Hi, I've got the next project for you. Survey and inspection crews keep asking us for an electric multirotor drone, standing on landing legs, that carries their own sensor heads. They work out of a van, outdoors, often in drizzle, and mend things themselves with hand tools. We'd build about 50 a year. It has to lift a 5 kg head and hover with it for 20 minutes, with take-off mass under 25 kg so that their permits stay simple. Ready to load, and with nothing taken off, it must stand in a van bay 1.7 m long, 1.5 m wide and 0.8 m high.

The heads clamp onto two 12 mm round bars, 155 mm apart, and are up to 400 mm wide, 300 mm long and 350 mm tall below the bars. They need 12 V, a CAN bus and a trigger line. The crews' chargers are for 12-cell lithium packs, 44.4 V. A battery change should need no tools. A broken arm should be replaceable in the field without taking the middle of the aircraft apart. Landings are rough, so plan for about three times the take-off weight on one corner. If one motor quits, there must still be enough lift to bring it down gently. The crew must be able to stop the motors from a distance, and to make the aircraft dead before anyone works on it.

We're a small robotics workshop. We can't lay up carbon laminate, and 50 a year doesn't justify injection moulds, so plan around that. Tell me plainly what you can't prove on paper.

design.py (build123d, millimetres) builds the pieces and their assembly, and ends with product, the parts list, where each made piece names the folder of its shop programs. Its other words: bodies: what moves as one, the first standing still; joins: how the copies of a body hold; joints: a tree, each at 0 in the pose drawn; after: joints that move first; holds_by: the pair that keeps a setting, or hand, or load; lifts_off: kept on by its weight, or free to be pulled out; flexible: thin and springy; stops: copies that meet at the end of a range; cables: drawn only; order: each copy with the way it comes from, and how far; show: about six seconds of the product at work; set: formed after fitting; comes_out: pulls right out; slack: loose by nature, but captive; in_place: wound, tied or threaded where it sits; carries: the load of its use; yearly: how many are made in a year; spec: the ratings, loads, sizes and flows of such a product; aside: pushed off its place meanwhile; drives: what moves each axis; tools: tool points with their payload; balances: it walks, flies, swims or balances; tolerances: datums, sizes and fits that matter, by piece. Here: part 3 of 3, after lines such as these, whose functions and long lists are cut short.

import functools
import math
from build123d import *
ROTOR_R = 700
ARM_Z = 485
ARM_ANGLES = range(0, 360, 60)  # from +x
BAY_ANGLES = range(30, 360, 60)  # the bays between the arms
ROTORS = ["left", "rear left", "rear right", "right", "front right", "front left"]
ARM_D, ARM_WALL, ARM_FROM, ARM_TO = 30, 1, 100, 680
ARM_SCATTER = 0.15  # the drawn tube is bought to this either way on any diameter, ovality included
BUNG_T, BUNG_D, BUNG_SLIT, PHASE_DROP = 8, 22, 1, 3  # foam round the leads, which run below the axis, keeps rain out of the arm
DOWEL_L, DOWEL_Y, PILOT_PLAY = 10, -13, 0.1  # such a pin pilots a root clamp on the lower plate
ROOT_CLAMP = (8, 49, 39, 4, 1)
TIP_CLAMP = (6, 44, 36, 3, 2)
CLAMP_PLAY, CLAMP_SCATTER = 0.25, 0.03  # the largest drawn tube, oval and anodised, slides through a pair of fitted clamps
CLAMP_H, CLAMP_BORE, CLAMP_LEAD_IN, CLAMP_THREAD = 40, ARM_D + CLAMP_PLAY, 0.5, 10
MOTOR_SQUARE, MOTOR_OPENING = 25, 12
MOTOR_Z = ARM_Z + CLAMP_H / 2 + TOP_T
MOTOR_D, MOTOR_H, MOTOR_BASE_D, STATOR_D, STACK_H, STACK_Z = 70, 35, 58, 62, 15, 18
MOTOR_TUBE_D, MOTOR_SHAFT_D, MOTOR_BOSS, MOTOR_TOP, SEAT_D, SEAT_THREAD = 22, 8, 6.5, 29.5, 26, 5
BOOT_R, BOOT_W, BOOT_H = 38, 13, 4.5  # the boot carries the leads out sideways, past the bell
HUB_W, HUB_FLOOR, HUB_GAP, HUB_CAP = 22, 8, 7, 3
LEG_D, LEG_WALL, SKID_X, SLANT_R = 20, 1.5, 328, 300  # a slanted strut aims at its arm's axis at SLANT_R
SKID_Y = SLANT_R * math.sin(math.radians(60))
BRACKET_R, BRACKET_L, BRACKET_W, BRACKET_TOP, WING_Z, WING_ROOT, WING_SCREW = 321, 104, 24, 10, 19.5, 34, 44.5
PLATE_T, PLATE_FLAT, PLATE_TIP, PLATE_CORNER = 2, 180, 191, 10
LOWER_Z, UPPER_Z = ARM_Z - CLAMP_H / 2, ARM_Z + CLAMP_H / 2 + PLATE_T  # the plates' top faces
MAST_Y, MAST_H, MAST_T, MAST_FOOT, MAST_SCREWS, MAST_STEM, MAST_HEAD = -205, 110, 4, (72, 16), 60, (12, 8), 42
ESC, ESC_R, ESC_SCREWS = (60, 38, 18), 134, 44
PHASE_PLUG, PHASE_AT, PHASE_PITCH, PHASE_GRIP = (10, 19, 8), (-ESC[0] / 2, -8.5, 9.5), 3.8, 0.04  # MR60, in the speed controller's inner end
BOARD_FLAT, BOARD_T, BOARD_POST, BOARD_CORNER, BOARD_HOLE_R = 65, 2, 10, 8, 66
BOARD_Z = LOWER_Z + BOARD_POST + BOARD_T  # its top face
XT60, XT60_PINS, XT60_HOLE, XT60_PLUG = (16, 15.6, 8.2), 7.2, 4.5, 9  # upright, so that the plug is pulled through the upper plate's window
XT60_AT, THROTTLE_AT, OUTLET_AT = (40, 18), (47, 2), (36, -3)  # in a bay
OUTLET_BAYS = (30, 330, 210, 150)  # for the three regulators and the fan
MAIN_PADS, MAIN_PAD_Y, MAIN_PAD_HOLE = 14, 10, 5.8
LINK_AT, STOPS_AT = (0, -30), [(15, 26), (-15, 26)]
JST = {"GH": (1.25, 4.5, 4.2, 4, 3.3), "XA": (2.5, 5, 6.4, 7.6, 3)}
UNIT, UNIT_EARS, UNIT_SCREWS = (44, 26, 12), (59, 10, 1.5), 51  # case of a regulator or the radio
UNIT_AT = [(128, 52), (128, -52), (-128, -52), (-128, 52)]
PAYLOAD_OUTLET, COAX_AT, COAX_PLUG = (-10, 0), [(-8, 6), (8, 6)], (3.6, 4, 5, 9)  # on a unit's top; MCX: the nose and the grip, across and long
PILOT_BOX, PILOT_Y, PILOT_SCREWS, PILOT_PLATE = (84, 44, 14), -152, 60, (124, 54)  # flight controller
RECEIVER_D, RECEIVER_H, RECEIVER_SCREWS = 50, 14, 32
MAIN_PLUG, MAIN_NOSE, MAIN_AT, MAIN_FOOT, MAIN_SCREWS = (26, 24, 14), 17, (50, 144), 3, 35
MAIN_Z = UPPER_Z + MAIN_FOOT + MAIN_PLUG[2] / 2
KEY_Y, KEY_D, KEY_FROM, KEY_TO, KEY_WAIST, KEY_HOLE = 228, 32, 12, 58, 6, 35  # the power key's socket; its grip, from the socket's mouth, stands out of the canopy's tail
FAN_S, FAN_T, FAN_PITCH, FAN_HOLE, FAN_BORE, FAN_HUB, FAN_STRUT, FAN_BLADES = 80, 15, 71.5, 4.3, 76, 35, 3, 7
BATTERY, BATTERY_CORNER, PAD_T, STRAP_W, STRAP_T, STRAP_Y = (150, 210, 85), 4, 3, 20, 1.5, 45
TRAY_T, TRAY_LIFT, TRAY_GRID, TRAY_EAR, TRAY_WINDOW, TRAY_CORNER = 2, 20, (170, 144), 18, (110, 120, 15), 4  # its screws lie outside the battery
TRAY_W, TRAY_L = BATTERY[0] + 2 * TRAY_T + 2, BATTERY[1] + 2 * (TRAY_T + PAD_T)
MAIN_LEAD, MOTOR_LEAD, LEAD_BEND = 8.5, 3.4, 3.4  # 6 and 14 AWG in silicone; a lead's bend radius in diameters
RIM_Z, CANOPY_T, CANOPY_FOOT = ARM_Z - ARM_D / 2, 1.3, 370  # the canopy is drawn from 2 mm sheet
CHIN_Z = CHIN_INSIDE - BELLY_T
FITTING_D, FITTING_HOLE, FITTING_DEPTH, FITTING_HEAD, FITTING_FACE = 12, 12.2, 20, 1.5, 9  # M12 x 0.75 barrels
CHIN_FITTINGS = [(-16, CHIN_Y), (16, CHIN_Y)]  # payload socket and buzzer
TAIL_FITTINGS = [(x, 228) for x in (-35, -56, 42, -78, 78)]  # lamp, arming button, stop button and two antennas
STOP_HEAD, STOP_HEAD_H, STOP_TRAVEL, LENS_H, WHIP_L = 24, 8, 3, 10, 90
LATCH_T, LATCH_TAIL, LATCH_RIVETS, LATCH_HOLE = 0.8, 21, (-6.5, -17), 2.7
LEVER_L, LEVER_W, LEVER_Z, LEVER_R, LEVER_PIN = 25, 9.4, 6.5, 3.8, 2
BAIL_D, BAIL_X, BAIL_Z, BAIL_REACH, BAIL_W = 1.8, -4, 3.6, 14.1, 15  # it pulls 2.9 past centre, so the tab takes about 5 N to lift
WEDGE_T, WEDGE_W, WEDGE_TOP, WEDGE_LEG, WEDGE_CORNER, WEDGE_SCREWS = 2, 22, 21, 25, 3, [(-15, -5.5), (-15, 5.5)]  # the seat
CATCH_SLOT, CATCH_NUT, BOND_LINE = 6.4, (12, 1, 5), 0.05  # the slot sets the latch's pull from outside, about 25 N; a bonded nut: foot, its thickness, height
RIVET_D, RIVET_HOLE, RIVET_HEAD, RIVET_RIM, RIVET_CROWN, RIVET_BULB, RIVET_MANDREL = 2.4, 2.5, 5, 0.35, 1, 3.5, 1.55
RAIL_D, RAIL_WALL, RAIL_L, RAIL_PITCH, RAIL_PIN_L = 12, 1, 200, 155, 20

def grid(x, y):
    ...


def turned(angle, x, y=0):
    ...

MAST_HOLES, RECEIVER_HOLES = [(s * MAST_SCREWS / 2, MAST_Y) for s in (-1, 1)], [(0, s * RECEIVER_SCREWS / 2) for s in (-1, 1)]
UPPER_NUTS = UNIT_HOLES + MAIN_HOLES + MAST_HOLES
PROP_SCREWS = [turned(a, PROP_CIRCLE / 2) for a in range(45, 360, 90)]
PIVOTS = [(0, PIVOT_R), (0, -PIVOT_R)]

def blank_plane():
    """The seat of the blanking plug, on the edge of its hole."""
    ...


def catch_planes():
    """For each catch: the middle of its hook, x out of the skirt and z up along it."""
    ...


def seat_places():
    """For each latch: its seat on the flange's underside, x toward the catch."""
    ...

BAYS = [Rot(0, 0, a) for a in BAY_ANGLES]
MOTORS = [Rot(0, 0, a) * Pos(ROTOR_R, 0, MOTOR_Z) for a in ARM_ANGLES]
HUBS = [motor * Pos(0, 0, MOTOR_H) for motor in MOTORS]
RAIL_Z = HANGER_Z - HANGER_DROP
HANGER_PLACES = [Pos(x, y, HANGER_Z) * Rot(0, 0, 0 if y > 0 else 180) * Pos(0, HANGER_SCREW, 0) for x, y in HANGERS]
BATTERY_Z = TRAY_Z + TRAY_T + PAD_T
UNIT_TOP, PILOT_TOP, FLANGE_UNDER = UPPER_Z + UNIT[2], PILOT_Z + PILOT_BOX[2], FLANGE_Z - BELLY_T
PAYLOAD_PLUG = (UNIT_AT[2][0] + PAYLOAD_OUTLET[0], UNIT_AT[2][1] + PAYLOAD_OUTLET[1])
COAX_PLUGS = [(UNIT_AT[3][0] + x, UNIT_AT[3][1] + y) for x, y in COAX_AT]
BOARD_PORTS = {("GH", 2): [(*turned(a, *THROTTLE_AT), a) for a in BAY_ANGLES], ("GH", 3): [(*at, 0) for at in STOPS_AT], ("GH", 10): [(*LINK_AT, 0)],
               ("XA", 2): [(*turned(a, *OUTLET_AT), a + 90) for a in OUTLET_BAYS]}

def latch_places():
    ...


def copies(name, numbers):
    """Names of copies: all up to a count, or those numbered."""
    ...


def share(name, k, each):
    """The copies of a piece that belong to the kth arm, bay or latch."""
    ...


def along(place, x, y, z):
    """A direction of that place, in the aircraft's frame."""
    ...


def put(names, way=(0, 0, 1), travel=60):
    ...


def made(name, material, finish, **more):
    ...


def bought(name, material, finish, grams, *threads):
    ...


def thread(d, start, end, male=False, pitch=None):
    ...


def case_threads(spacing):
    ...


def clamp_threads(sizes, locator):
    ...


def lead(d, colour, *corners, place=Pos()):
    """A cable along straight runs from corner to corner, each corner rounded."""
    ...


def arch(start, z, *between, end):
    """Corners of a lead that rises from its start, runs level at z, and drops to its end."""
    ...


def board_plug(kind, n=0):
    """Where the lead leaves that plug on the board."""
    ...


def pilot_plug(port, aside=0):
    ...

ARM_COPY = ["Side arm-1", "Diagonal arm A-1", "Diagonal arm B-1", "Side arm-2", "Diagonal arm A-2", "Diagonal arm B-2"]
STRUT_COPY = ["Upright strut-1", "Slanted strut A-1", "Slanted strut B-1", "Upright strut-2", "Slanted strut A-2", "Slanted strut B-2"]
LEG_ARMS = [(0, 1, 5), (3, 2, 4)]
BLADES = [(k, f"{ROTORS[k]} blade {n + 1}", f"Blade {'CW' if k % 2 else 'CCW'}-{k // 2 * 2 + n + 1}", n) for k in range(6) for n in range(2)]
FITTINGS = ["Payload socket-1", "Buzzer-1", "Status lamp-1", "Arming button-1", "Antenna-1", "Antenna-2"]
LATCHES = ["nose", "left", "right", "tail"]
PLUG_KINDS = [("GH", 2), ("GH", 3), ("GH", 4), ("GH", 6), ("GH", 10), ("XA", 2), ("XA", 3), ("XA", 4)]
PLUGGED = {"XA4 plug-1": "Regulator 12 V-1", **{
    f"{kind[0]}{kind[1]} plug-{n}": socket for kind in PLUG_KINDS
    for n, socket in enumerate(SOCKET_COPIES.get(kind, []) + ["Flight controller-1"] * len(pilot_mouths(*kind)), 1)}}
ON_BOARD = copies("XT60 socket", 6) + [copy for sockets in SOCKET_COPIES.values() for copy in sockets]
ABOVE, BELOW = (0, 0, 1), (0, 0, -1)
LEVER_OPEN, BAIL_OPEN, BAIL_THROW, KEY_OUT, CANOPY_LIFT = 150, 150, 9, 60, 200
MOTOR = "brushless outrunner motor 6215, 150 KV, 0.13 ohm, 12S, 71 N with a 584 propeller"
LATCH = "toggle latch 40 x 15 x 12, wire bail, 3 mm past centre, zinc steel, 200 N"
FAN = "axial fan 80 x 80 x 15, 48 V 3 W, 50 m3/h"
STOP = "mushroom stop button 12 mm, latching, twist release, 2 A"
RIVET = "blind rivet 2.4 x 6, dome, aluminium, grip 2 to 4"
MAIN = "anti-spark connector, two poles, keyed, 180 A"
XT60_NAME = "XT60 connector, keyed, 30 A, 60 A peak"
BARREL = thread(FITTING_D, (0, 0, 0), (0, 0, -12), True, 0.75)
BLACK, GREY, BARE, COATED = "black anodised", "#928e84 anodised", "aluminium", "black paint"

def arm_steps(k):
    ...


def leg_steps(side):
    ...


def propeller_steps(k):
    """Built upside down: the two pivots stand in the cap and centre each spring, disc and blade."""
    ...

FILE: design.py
def latch_steps(n):
    seat, latch = seat_places()[n], latch_places()[n]
    return {"group": f"latch {n + 1}", "steps": [
        put(f"Latch seat-{n + 1}"),
        {"put": share("Seat nut", n, 2), "path": [[0, 0, -2], along(seat, -30, 0, 0)]},  # pressed into the bent and anodised seat by a wedge bar through its open sides
        put([f"Latch {part}-{n + 1}" for part in ("base", "lever", "bail")], along(latch, *ABOVE)),
        # The rivets go straight in and are set with the lever swung open
        {"put": share("Latch rivet", n, 2) + share("Latch rivet mandrel", n, 2), "path": [along(latch, 0, 0, LATCH_T + WEDGE_T + 1.4 * RIVET_D), along(latch, -LEVER_L, 0, 0)]}]}

def drive_leads(k):
    """Supply and throttle from the board to a speed controller, each in a loop that lets its plug be pulled, and three phases through the arm to the motor."""
    face, inlet, z, boot, leads = ESC_R - ESC[0] / 2, LOWER_Z + PHASE_AT[2], ARM_Z - PHASE_DROP, MOTOR_Z + BOOT_H / 2, []
    for s, colour in ((-1, "red"), (1, "black")):
        x, y, top = XT60_AT[0], XT60_AT[1] + s * XT60_PINS / 2, BOARD_Z + XT60[0] + XT60_PLUG
        leads.append(lead(MOTOR_LEAD, colour, *arch((x, y, top), top + 20, end=(x + 24, y, BOARD_Z + 12)), (face - 12, 12 + 2.5 * s, inlet), (face, 12 + 2.5 * s, inlet), place=BAYS[k]))
    leads.append(lead(1.6, "white", *arch((*THROTTLE_AT, board_plug(("GH", 2))[2]), BOARD_Z + 22, end=(face - 18, 4, inlet)), (face, 4, inlet), place=BAYS[k]))
    for y in (-PHASE_PITCH, 0, PHASE_PITCH):
        start, bend = (turned(BAY_ANGLES[0], x, PHASE_AT[1] - y) for x in (face - PHASE_PLUG[0], face - 20 + 0.6 * y))
        leads.append(lead(MOTOR_LEAD, "black", (*start, inlet), (*bend, inlet), (bend[0], y, z), (ROTOR_R - y, y, z),
                          (ROTOR_R - y, BOOT_R + 12, z), (ROTOR_R - y, BOOT_R + 12, boot), (ROTOR_R - y, BOOT_R, boot), place=Rot(0, 0, ARM_ANGLES[k])))
    return leads


def main_leads():
    """From the battery to its plug; from the socket, minus straight to the board, and plus by way of the power key."""
    (x, y), half, long, z = MAIN_AT, MAIN_PADS / 2, MAIN_PLUG[1], MAIN_Z
    loop, outlet, key = x + 1.5 * long + 34, BATTERY_Z + 30, KEY_Y - long / 2
    return [
        *(lead(MAIN_LEAD, colour, (BATTERY[0] / 2, 88 + s * half, outlet), (loop, 88 + s * half, outlet), (loop, y + s * half, z), (x + 1.5 * long, y + s * half, z)) for s, colour in ((1, "red"), (-1, "black"))),
        lead(MAIN_LEAD, "black", (x - long / 2, y - half, z), (half, y - half, z), (half, MAIN_PAD_Y, z), (half, MAIN_PAD_Y, BOARD_Z)),
        lead(MAIN_LEAD, "red", (x - long / 2, y + half, z), (half, y + half, z), (half, key, z)),
        lead(MAIN_LEAD, "red", (-half, key, z), (-half, MAIN_PAD_Y, z), (-half, MAIN_PAD_Y, BOARD_Z)),
    ]


def deck_leads():
    """Leads of the regulators, radio, receiver and fan, and the link. Those to the flight controller arch over it, so that it floats."""
    low, high, leads = UNIT_TOP - 5, PILOT_TOP + 16, []
    for plug, (x, y), colour in zip([*(board_plug(("XA", 2), n) for n in range(3)), board_plug(("GH", 3), 1)], UNIT_AT, ("red", "red", "red", "yellow")):
        end, y = x - math.copysign(UNIT[0] / 2, x), y - math.copysign(8, y)
        leads.append(lead(2.6, colour, plug, (*plug[:2], low), (end - math.copysign(14, x), y, low), (end, y, low)))
    for (x, y), port, aside in zip(UNIT_AT, ("rear supply", "front supply", "payload switch", "radio"), (0, -10, 4, 12)):
        leads.append(lead(2.6, "black", *arch((x + aside, y, UNIT_TOP), high, (x + aside, pilot_plug(port)[1]), end=pilot_plug(port))))
    link, rise = board_plug(("GH", 10)), -TRAY_L / 2 - 9
    leads.append(lead(4, "grey", link, (*LINK_AT, MAIN_Z), *arch((0, rise, MAIN_Z), high + 14, end=pilot_plug("link"))))
    plug, z = pilot_plug("receiver"), UPPER_Z + MAST_H + RECEIVER_H / 3
    leads.append(lead(2.4, "black", (0, MAST_Y + RECEIVER_D / 2, z), (0, plug[1] + 14, z), (*plug[:2], high), plug))
    strut, edge, gap = (-FAN_BORE / 2 + 6, 0), turned(OUTLET_BAYS[3], BOARD_FLAT + 6, OUTLET_AT[1]), LOWER_Z + BOARD_POST / 2
    leads.append(lead(1.6, "red", (*strut, LOWER_Z - PLATE_T), (*strut, gap), *arch((*edge, gap), BOARD_Z + 22, end=board_plug(("XA", 2), 3))))
    return leads


def belly_leads():
    """Sheathed leads to payload socket and stop button, pairs to buzzer, lamp and arming button; each is unplugged from above before the belly comes off."""
    payload, buzzer = ((x, y, CHIN_Z + FITTING_DEPTH) for x, y in CHIN_FITTINGS)
    lamp, arming, stop, *antennas = ((x, y, FLANGE_UNDER + FITTING_DEPTH) for x, y in TAIL_FITTINGS)
    high, (x, y, z) = PILOT_TOP + 16, payload
    leads = [
        lead(3.4, "red", *arch((x - 2, y, z), high, (PAYLOAD_PLUG[0], -170), end=(*PAYLOAD_PLUG, UNIT_TOP + JST["XA"][4]))),
        lead(2.6, "grey", *arch((x + 2, y, z), high, end=pilot_plug("payload"))),
        lead(2.6, "yellow", *arch(stop, ARM_Z + 12, (STOPS_AT[0][0], ESC_R), end=board_plug(("GH", 3)))),
    ]
    for side, colour in ((-0.5, "red"), (0.5, "black")):
        leads.append(lead(1, colour, *arch((buzzer[0] + 4 * side, *buzzer[1:]), high, end=pilot_plug("buzzer", side * JST["GH"][0]))))
        for (u, v, w), pole in ((lamp, side + 1), (arming, side - 1)):  # along the deck, under the tray
            x, y, u = -74 + 1.5 * pole, -116 + 2 * pole, u + 4 * side
            leads.append(lead(1, colour, (u, v, w), (u, v, UNIT_TOP), (x, PLATE_FLAT, UNIT_TOP), *arch((x, y, UNIT_TOP), high + 1.5 * pole, end=pilot_plug("tail panel", pole * JST["GH"][0]))))
    for start, plug, z in zip(antennas, COAX_PLUGS, (UNIT_TOP + 16, UNIT_TOP + 20)):
        leads.append(lead(1.8, "black", *arch(start, z, (plug[0], BATTERY[1] / 2 + 25), end=(*plug, UNIT_TOP + COAX_PLUG[3]))))
    return leads


product = {
    "name": "Six-arm industrial multirotor",
    "yearly": 50,
    "pieces": {
        **made("Canopy", "ABS", "#3b3c3a gloss paint"),
        **made("Belly", "ABS", "black plastic"),
        **made("Gasket", "foam", "black foam"),
        **made("Canopy catch", "stainless steel 304", "blackened steel"),
        **made("Latch seat", "aluminium 5052-H32", BLACK),
        **made("Lower plate", "aluminium 7075-T6", BLACK),
        **made("Upper plate", "aluminium 7075-T6", BLACK),
        **made("Root clamp", "aluminium 7075-T6", BLACK, threads=clamp_threads(ROOT_CLAMP, 1)),
        **made("Tip clamp", "aluminium 7075-T6", BLACK, threads=clamp_threads(TIP_CLAMP, -1)),
        **made("Post", "aluminium 6061-T6", BLACK),
        **made("Mast", "PA12", "black plastic"),
        **made("Side arm", "aluminium 7075-T6", BLACK),
        **made("Diagonal arm A", "aluminium 7075-T6", BLACK),
        **made("Diagonal arm B", "aluminium 7075-T6", BLACK),
        **made("Nut bar", "aluminium 6061-T6", BARE),
        **made("End plug", "PA6", "black plastic"),
        **made("Lead bung", "foam", "black foam"),
        **made("Motor channel", "aluminium 5052-H32", GREY),
        **made("Under channel", "aluminium 5052-H32", GREY),
        **made("Propeller hub", "aluminium 7075-T6", BLACK),
        **made("Propeller cap", "aluminium 7075-T6", BLACK),
        **made("Skid", "aluminium 6061-T6", COATED),
        **made("Upright strut", "aluminium 6061-T6", COATED),
        **made("Slanted strut A", "aluminium 6061-T6", COATED),
        **made("Slanted strut B", "aluminium 6061-T6", COATED),
        **made("Upright bracket", "aluminium 6061-T6", GREY),
        **made("Slanted bracket", "aluminium 6061-T6", GREY),
        **made("Distribution board", "FR4", "green plastic"),
        **made("Controller plate", "aluminium 6061-T6", BLACK),
        **made("Battery tray", "aluminium 5052-H32", BARE),
        **made("Battery pad", "foam", "black foam"),
        **made("Stop pad", "foam", "black foam"),
        **made("Rail hanger", "aluminium 5052-H32", BLACK),
        **made("Payload rail", "aluminium 6061-T6", BLACK),
        "Motor base": bought(MOTOR, "aluminium", BLACK, 35, *(thread(4, (x, y, 0), (x, y, MOTOR_BOSS)) for x, y in grid(MOTOR_SQUARE, MOTOR_SQUARE))),
        "Motor stator": bought(MOTOR, "copper on silicon steel", "copper", 205),
        "Motor bell": bought(MOTOR, "aluminium and steel", BLACK, 82, *(thread(3, (x, y, MOTOR_H), (x, y, MOTOR_H - SEAT_THREAD)) for x, y in PROP_SCREWS)),
        "Motor magnets": bought(MOTOR, "neodymium", "nickel", 40),
        "Motor bearing outer ring": bought(MOTOR, "bearing steel", "steel", 2.6),
        "Motor bearing inner ring": bought(MOTOR, "bearing steel", "steel", 1.4),
        "Blade CCW": bought("folding propeller blade 23 x 7.5 inch, anticlockwise", "carbon fibre", "black plastic", 24),
        "Blade CW": bought("folding propeller blade 23 x 7.5 inch, clockwise", "carbon fibre", "black plastic", 24),
        "Blade pivot": bought("shoulder screw 5 x 10, M4, 12.9", "alloy steel 12.9", "blackened steel", 4, thread(4, (0, 0, -2), (0, 0, -8), True)),
        "Blade washer": bought("slide disc for folding propellers, 5.2 x 18 x 0.5", "ptfe", "white plastic", 0.25),
        "Wave spring": bought("wave spring for folding propellers, 5.2 x 18, free 1.2, 50 N at 0.5", "stainless spring steel 301", "stainless steel", 0.3),
        "Speed controller": bought("brushless speed controller, sensorless, up to 14S, 100 V switches, 60 A, supply limit set to 28 A, stops on signal loss", "aluminium", BLACK, 75, *case_threads(ESC_SCREWS)),
        "Phase plug": bought("MR60 motor plug, three poles, keyed, 30 A, 60 A peak", "PA6", "yellow plastic", 4),
        "XT60 socket": bought(f"{XT60_NAME}, board socket", "PA6", "yellow plastic", 4),
        "XT60 plug": bought(f"{XT60_NAME}, cable plug", "PA6", "yellow plastic", 3.5),
        **{f"{series}{poles} socket": bought(f"JST {series} board socket, {poles} poles, keyed, locking", "PA6", "white plastic", round(poles * JST[series][0] * 0.02 + JST[series][3] * 0.015, 2)) for series, poles in BOARD_PORTS},
        **{f"{series}{poles} plug": bought(f"JST {series} cable plug, {poles} poles, keyed, locking", "PA6", "white plastic", round(poles * JST[series][0] ** 2 * 0.03, 2)) for series, poles in PLUG_KINDS},
        "Coaxial plug": bought("MCX coaxial plug, straight", "brass", "gold", 1),
        "Main socket": bought(f"{MAIN}, fixed socket, shrouded male contacts", "PA6", "yellow plastic", 18),
        "Main plug": bought(f"{MAIN}, cable plug, recessed female contacts", "PA6", "yellow plastic", 16),
        "Power key": bought(f"{MAIN}, loop plug with grip", "PA6", "red plastic", 45),
        "Fan frame": bought(FAN, "PBT-GF30", "black plastic", 34),
        "Fan rotor": bought(FAN, "PBT-GF30", "dark grey plastic", 24),
        "Fan guard": bought("wire finger guard for 80 mm fans", "mild steel", "nickel", 16),
        "Battery": bought("lithium polymer pack 12S 44.4 V 22 Ah 25C, with protection board, 250 A slow fuse and thermistor", "lithium polymer", "dark grey plastic", 5300),
        "Battery strap": {**bought("hook-and-loop strap 20 x 600", "fabric", "red fabric", 10), "flexible": True},
        "Long strap": {**bought("hook-and-loop strap 20 x 750", "fabric", "red fabric", 13), "flexible": True},
        "Regulator 5 V": bought("step-down regulator 100 V to 5 V 3 A, cased", "aluminium", BLACK, 25),
        "Regulator 12 V": bought("step-down regulator 100 V to 12 V 5 A, cased, with enable input and output fuse", "aluminium", BLACK, 28),
        "Radio": bought("command and telemetry radio 2.4 GHz, 5 V 1 W, with a switched output", "aluminium", "dark grey paint", 24),
        "Antenna": bought("panel whip antenna 2.4 GHz, dipole, M12 stud, with coaxial lead", "TPE", "black plastic", 12, BARREL),
        "Flight controller": bought("flight controller with two inertial units, barometer and log, 5 V 3 W", "aluminium", "grey paint", 60, *case_threads(PILOT_SCREWS)),
        "Satellite receiver": bought("satellite receiver with compass, 5 V 0.5 W, two M3 inserts", "ABS", "black plastic", 32, *(thread(3, (x, y, 0), (x, y, 5)) for x, y in RECEIVER_HOLES)),
        "Damper": bought("damper ball 15 x 12 for 7 mm holes in 2 mm plates, 20 Shore A, 0.2 N/mm", "silicone", "black rubber", 1.2),  # the controller floats at 15 Hz; the arms ring at 23 to 29, the rotors hover at 55 to 63
        "Payload socket": bought("circular panel socket 12 mm, eight poles, keyed, 3 A a pole", "nickel brass", "nickel", 6, BARREL),
        "Buzzer": bought("panel buzzer 12 mm, 5 V", "ABS", "black plastic", 3, BARREL),
        "Status lamp": bought("panel LED lamp 12 mm, 5 V, green, domed lens", "PC", "green plastic", 3, BARREL),
        "Arming button": bought("panel piezo button 12 mm, momentary, 0.2 A", "stainless steel 304", "stainless steel", 6, BARREL),
        "Stop button": bought(STOP, "nickel brass", "nickel", 7, BARREL),
        "Stop button head": bought(STOP, "PA6", "red plastic", 4),
        "Blanking plug": bought("hole plug 12 mm, domed head 15.5, panel 0.8 to 3.2", "pa66", "black plastic", 0.59),
        "Panel nut": bought("panel nut M12 x 0.75", "nickel brass", "nickel", 1.1, thread(FITTING_D, (0, 0, 0), (0, 0, 3), pitch=0.75)),
        "Latch base": bought(LATCH, "zinc steel", "zinc steel", 1.8),
        "Latch lever": bought(LATCH, "zinc steel", "zinc steel", 2.5),
        "Latch bail": bought(LATCH, "zinc steel", "zinc steel", 1.1),
        "Latch rivet": {**bought(RIVET, "aluminium AlMg3.5", "aluminium", 0.08), "set": True},
        "Latch rivet mandrel": bought(RIVET, "mild steel", "zinc steel", 0.1),
        "Catch nut": bought("bonding nut M3 on a 12 mm foot", "stainless steel 304", "stainless steel", 1.5, thread(3, (0, 0, 0), (0, 0, CATCH_NUT[2]))),
        "Seat washer": bought("large or penny washer ISO7093 M3, 9 x 0.8, zinc steel", "mild steel", "zinc steel", 0.35),
        "Belly washer": bought("large or penny washer ISO7093 M4, 12 x 1, zinc steel", "mild steel", "zinc steel", 0.77),
        "Rail grommet": {**bought("rubber grommet for a 16 mm hole, 16 x 12, 2 mm panel", "rubber", "black rubber", 1.44), "flexible": True},
        "Window trim": {**bought("edge trim, U section for 2 mm sheet, 600 long", "rubber", "black rubber", 7), "flexible": True},
        "Tray post": bought("hexagon standoff M4 x 20, female-female, 7 across flats, brass", "brass", "brass", 5.57, *(thread(4, (0, 0, z), (0, 0, TRAY_LIFT / 2)) for z in (0, TRAY_LIFT))),
        "Board post": bought("hexagon standoff M3 x 10, female-female, 5.5 across flats, brass", "brass", "brass", 1.76, *(thread(3, (0, 0, z), (0, 0, BOARD_POST / 2)) for z in (0, BOARD_POST))),
        **{name: {**bought(f"slotted spring pin ISO 8752 3 x {length}, heavy duty, 6.32 kN", "spring steel", "oiled spring steel", grams), "flexible": True}
           for name, length, grams in (("Root dowel", DOWEL_L, 0.33), ("Rail pin", RAIL_PIN_L, 0.66))},
        "Catch screw": {"bought": "ISO7380 M3x8", "finish": "blackened steel"},
        # Clinched parts are the hardened stainless kind, which 7075 needs
        # A screw without a lock nut takes medium threadlocker; through ABS it has a nylon patch instead, and 0.3 N m
        **{name: {"bought": size, "finish": "stainless steel"} for size, names in {
            "CLINCH M3": ["Plate nut", "Seat nut"], "CLINCH M4": ["Fan nut"], "STANDOFF M4x6": ["Belly standoff"], "STANDOFF M4x10": ["Hanger standoff"], "ISO10511 M4": ["Lock nut"],
            "ISO7380 M3x6": ["Speed controller screw", "Board screw", "Case screw", "Seat screw"], "ISO7380 M3x30": ["Mount screw"],
            "ISO7380 M3x8": ["Channel screw", "Under screw", "Tip locating screw", "Socket screw", "Mast screw", "Receiver screw"],
            "ISO7380 M4x8": ["Motor screw", "Belly screw", "Hanger screw", "Tray screw"], "ISO7380 M4x10": ["Plate screw", "Root locating screw", "Post screw"],
            "ISO7380 M4x12": ["Bracket screw"], "ISO7380 M4x22": ["Fan screw"], "ISO7380 M4x30": ["Cross bolt"],
            "ISO4762 M4x30": ["Clamp screw"], "ISO4762 M3x6": ["Keeper screw"], "ISO4762 M3x22": ["Propeller screw"]}.items() for name in names},
    },
    "tolerances": {
        **{name: {"features": [{"at": [0, 0, 0], "d": CLAMP_BORE, "size": [-CLAMP_SCATTER, CLAMP_SCATTER]}]} for name in ("Root clamp", "Tip clamp")},
        **{name: {"features": [{"at": [BRACKET_R, 0, 0], "d": ARM_D, "size": [-ARM_SCATTER, ARM_SCATTER]}]} for name in ("Side arm", "Diagonal arm A", "Diagonal arm B")},
    },
    "bodies": {
        "frame": ["Lower plate-1"],
        **{f"{ROTORS[k]} rotor": [
            *(f"{name}-{k + 1}" for name in ("Motor bell", "Motor magnets", "Propeller hub", "Propeller cap")), *share("Propeller screw", k, 4), *share("Blade washer", k, 4),
            *(copy for name in ("Motor bearing inner ring", "Blade pivot", "Wave spring") for copy in share(name, k, 2))] for k in range(6)},
        **{body: [copy] for _, body, copy, _ in BLADES},
        **{f"{name} {part}": [f"Latch {part}-{n}"] for n, name in enumerate(LATCHES, 1) for part in ("lever", "bail")},
        "canopy": ["Canopy-1", "Blanking plug-1", *(copy for name in ("Canopy catch", "Catch screw", "Catch nut") for copy in copies(name, 4))],
        "power key": ["Power key-1"], "stop button": ["Stop button head-1"], "fan": ["Fan rotor-1"],
    },
    "joins": [
        *([f"Root dowel-{n}", f"Root clamp-{n}", "press"] for n in range(1, 13)),
        *([copy, ARM_COPY[k], "clamp"] for k in range(6) for copy in share("Root clamp", k, 2) + share("Tip clamp", k, 2)),
        *([copy, ARM_COPY[k], "glue"] for k in range(6) for copy in share("End plug", k, 2)),
        *([f"Lead bung-{n}", f"End plug-{2 * n}", "press"] for n in range(1, 7)),
        *([STRUT_COPY[k], f"Skid-{side + 1}", "weld"] for side in range(2) for k in LEG_ARMS[side]),  # TIG, all round
        *([copy, "Upper plate-1", "press"] for copy in copies("Plate nut", len(UPPER_NUTS))),
        *([copy, "Lower plate-1", "press"] for copy in copies("Belly standoff", 6) + copies("Hanger standoff", 8) + copies("Fan nut", 4)),
        *([copy, f"Latch seat-{n + 1}", "press"] for n in range(4) for copy in share("Seat nut", n, 2)),
        *([copy, "Distribution board-1", "solder"] for copy in ON_BOARD),
        *([plug, socket, "snap"] for plug, socket in PLUGGED.items()),
        # Power and coaxial plugs hold by their contacts' springs and are pulled by hand
        *([f"{plug}-{n}", f"{socket}-{n}", "press"] for plug, socket in (("XT60 plug", "XT60 socket"), ("Phase plug", "Speed controller")) for n in range(1, 7)),
        ["Main plug-1", "Main socket-1", "press"], *([copy, "Radio-1", "press"] for copy in copies("Coaxial plug", 2)),
        *([f"Latch rivet mandrel-{n}", f"Latch rivet-{n}", "crimp"] for n in range(1, 9)),
        ["Gasket-1", "Belly-1", "glue"], ["Blanking plug-1", "Canopy-1", "snap"],
        *([copy, "Canopy-1", "glue"] for copy in copies("Catch nut", 4)),
        *([copy, "Battery tray-1", "glue"] for copy in ["Battery pad-1", *copies("Stop pad", 2)]),
        *([strap, held, "tie"] for strap in [*copies("Battery strap", 2), "Long strap-1"] for held in ("Battery-1", "Battery tray-1")),
        *([f"Rail grommet-{n}", f"Rail hanger-{n}", "snap"] for n in range(1, 5)),
        *([f"Rail pin-{n}", f"Payload rail-{(n + 1) // 2}", "press"] for n in range(1, 5)),
        *([copy, plate, "snap"] for copy in copies("Damper", 4) for plate in ("Upper plate-1", "Controller plate-1")),
        ["Window trim-1", "Upper plate-1", "snap"],
    ],
    "joints": [
        *({"name": f"{ROTORS[k]} rotor", "type": "hinge", "on": "frame", "moves": f"{ROTORS[k]} rotor", "at": list(MOTORS[k].position), "axis": [0, 0, -1 if k % 2 else 1]} for k in range(6)),
        # A blade swings freely from stop to stop; at 90 it stands out, where spinning holds it
        *({"name": body, "type": "hinge", "on": f"{ROTORS[k]} rotor", "moves": body, "at": list((HUBS[k] * Pos(*PIVOTS[n], HUB_FLOOR + HUB_GAP / 2)).position), "axis": [0, 0, 1 if n else -1],
           "range": [0, 180], "holds_by": [f"Wave spring-{2 * k + n + 1}", copy]} for k, body, copy, n in BLADES),
        *(joint for n, (name, place) in enumerate(zip(LATCHES, latch_places()), 1) for joint in (
            {"name": f"{name} lever", "type": "hinge", "on": "frame", "moves": f"{name} lever", "at": list((place * Pos(0, 0, LEVER_Z)).position), "axis": along(place, 0, 1, 0),
             "range": [0, LEVER_OPEN], "after": {f"{name} bail": BAIL_OPEN}, "holds_by": [f"Latch bail-{n}", f"Canopy catch-{n}"]},
            {"name": f"{name} bail", "type": "hinge", "on": f"{name} lever", "moves": f"{name} bail", "at": list((place * Pos(BAIL_X, 0, BAIL_Z)).position), "axis": along(place, 0, -1, 0), "slack": True})),
        {"name": "power key", "type": "slide", "on": "frame", "moves": "power key", "at": [0, KEY_Y, MAIN_Z], "axis": [0, 1, 0], "range": [0, KEY_OUT], "comes_out": True,
         "holds_by": ["Power key-1", "Main socket-2"]},
        # The key passes through the canopy, which so goes on and comes off only while the aircraft is dead
        {"name": "canopy", "type": "slide", "on": "frame", "moves": "canopy", "at": [0, 0, RIM_Z], "axis": [0, 0, 1], "range": [0, CANOPY_LIFT], "lifts_off": True, "comes_out": True,
         "after": {"power key": KEY_OUT, **{f"{name} {part}": angle for name in LATCHES for part, angle in (("bail", BAIL_OPEN), ("lever", LEVER_OPEN))}}},
        {"name": "stop button", "type": "slide", "on": "frame", "moves": "stop button", "at": [*TAIL_FITTINGS[2], FLANGE_UNDER], "axis": [0, 0, 1], "range": [0, STOP_TRAVEL],
         "holds_by": ["Stop button-1", "Stop button head-1"]},
        {"name": "fan", "type": "hinge", "on": "frame", "moves": "fan", "at": [0, 0, LOWER_Z - PLATE_T], "axis": [0, 0, -1]},
    ],
    "stops": [*({"joint": body, "at": at, "between": [copy, f"Propeller hub-{k + 1}"]} for k, body, copy, _ in BLADES for at in (0, 180)),
              *({"joint": f"{name} lever", "at": at, "between": [f"Latch lever-{n}", f"Latch {part}-{n}"]} for n, name in enumerate(LATCHES, 1) for at, part in ((0, "seat"), (LEVER_OPEN, "base")))],
    # Direct drive at 0.064 N m an ampere: 20 A for good. Full throttle is 5,500 rpm on a half-charged pack, 5,700 on a full one
    "drives": [{"joint": f"{ROTORS[k]} rotor", "by": [f"Motor stator-{k + 1}", f"Motor bell-{k + 1}"], "rated": 1.3, "peak": 2.0, "speed": 33000, "brake": False} for k in range(6)],
    "tools": [{"on": "Payload rail-1", "at": [0, 0, RAIL_Z], "payload_kg": 5}],
    "balances": True,
    "carries": [{"on": copies("Payload rail", 2), "newtons": 49}],
    # Rails
    #   44.4 V, 54 A in hover and 171 A at full throttle, the controllers' limit: battery with its 250 A slow fuse, 180 A plug, 180 A power key, 6 AWG leads, board with its shunts
    #   44.4 V, 28 A at most, six times: 40 A ceramic fuse on the board, XT60 plug, 14 AWG pair, speed controller
    #   44.4 V, 2 A, four times: outlets of the board, each behind a fuse that breaks 1,500 A DC, for three regulators and the fan; no other lead has their XA2 plug
    #   5 V 3 A, twice: regulator, flight controller, which feeds receiver, radio, lamp and buzzer
    #   12 V 5 A, switched by the flight controller: regulator, payload socket, which also has its CAN bus and a trigger
    # The board's surge diode conducts from 57 V and clamps at 82 V, below the 100 V of switches, regulators, capacitors and current amplifier
    # Motors: each on the speed controller in the bay beside its arm, by three 14 AWG phases inside the arm and a keyed plug; no brakes, no encoders
    # Throttle, battery voltage and current: ten-core link between flight controller and board, then a pair to each speed controller
    # Satellite receiver with compass, radio, arming button, lamp, buzzer: a lead each to a locking plug on the flight controller; two coaxial leads to the antennas
    # Ties hold the leads to the plates beside each plug and solder joint, and a braided sleeve covers each motor's phases; they are not drawn
    # Start: the arming button only allows it; the rotors turn on the radio's command, once the crew has stepped back
    # Stop: the stop button, or from afar the radio's own switched output, grounds all six throttle lines on the board, whatever the flight controller does; pulling the power key cuts all power
    "cables": [*main_leads(), *(cable for k in range(6) for cable in drive_leads(k)), *deck_leads(), *belly_leads()],
    "order": [
        put("Lower plate-1"), put(copies("Belly standoff", 6) + copies("Hanger standoff", 8) + copies("Fan nut", 4)),
        *(step for n in range(1, 13) for step in (
            {"group": f"clamp {n}", "steps": [put(f"Root clamp-{n}"), put(f"Root dowel-{n}", BELOW, 20)]}, put(f"@clamp {n}"), put(share("Plate screw", n - 1, 2), BELOW))),
        put(copies("Speed controller", 6)), put(copies("Speed controller screw", 12), BELOW), put(copies("Board post", 4)), put(copies("Board screw", 4), BELOW),
        put(copies("Post", 6)), put(copies("Post screw", 6), BELOW),
        {"group": "upper deck", "steps": [
            put("Upper plate-1"), put(copies("Plate nut", len(UPPER_NUTS)), BELOW), put("Window trim-1"), put(copies("Damper", 4)), put(copies("Tray post", 4)), put(copies("Tray screw", 4), BELOW)]},
        put("@upper deck"), put(copies("Plate screw", range(25, 37)) + copies("Post screw", range(7, 13))),
        *(step for k in range(6) for step in arm_steps(k)),
        *leg_steps(0), *leg_steps(1),
        # What follows can be changed without taking hub, arms or legs apart
        put(["Fan frame-1", "Fan rotor-1"], BELOW), put("Fan guard-1", BELOW), put(copies("Fan screw", 4), BELOW),
        {"group": "board", "steps": [put("Distribution board-1"), put(ON_BOARD)]}, put("@board"), put(copies("Board screw", range(5, 9))), put(copies("XT60 plug", 6)),
        put([*copies("Regulator 5 V", 2), "Regulator 12 V-1", "Radio-1", *copies("Main socket", 2)]), put(copies("Case screw", 8) + copies("Socket screw", 4)),
        {"group": "pilot", "steps": [put("Controller plate-1"), put("Flight controller-1"), put(copies("Case screw", (9, 10)), BELOW)]}, put("@pilot"),
        {"group": "mast", "steps": [put("Mast-1"), put("Satellite receiver-1"), put(copies("Receiver screw", 2), BELOW)]}, put("@mast"), put(copies("Mast screw", 2)),
        *(latch_steps(n) for n in range(4)),
        {"group": "belly", "steps": [
            put("Belly-1"), *(put(f"@latch {n}", BELOW) for n in range(1, 5)), put(copies("Seat washer", 8)), put(copies("Seat screw", 8)),
            put(FITTINGS, BELOW), put(["Stop button-1", "Stop button head-1"], BELOW), put(copies("Panel nut", 7)), put("Gasket-1")]},
        put("@belly", BELOW, 200), put(copies("Belly washer", 6), BELOW), put(copies("Belly screw", 6), BELOW), put([*PLUGGED, *copies("Coaxial plug", 2)]),
        *({"group": f"rail {n + 1}", "steps": [
            put(f"Payload rail-{n + 1}"), put(share("Rail pin", n, 2), (1, 0, 0), 25),
            *(put([f"Rail {part}-{m + 1}"], along(HANGER_PLACES[m], 0, 1, 0)) for m in (2 * n, 2 * n + 1) for part in ("grommet", "hanger"))]} for n in range(2)),
        put("@rail 1", BELOW), put("@rail 2", BELOW), put(copies("Hanger screw", 8), BELOW),
        *(step for k in range(6) for step in propeller_steps(k)),
        put("Battery tray-1"), put(copies("Tray screw", range(5, 9))), put(["Battery pad-1", *copies("Stop pad", 2)]), put("Battery-1", travel=100),
        {"put": copies("Battery strap", 2), "in_place": "tied"}, {"put": ["Long strap-1"], "in_place": "tied"}, put("Main plug-1", (1, 0, 0), 20),
        {"group": "canopy", "steps": [
            put("Canopy-1"), put("Blanking plug-1", blank_plane().z_dir, 20),
            *(put(f"{name}-{n}", plane.x_dir * way, 20) for n, plane in enumerate(catch_planes(), 1) for name, way in (("Catch nut", -1), ("Canopy catch", 1), ("Catch screw", 1)))]},
        # The open levers hold the bails out beyond the catches
        {**put("@canopy", travel=CANOPY_LIFT), "aside": {f"Latch bail-{n}": along(place, BAIL_THROW, 0, 0) for n, place in enumerate(latch_places(), 1)}},
        put("Power key-1", (0, 1, 0), KEY_OUT),
    ],
    "show": [
        {"move": {body: 90 for _, body, _, _ in BLADES}, "seconds": 1.5},
        {"move": {f"{name} rotor": 360 for name in ROTORS}, "seconds": 1.5},
        {"move": {"fan": 2880, **{f"{name} rotor": 2880 for name in ROTORS}}, "seconds": 3.5, "steady": True},
    ],
    "spec": {"grams": 14500, "volts": 44.4, "watts": 2400, "run_hours": 0.33,
             "loads": [{"on": "Motor channel-1", "newtons": 114, "way": [0, 0, 1], "at": [ROTOR_R, 0, MOTOR_Z]}, {"on": "Skid-1", "newtons": 590, "way": [0, 0, 1], "at": [SKID_X, SKID_Y, 0]}]},
}
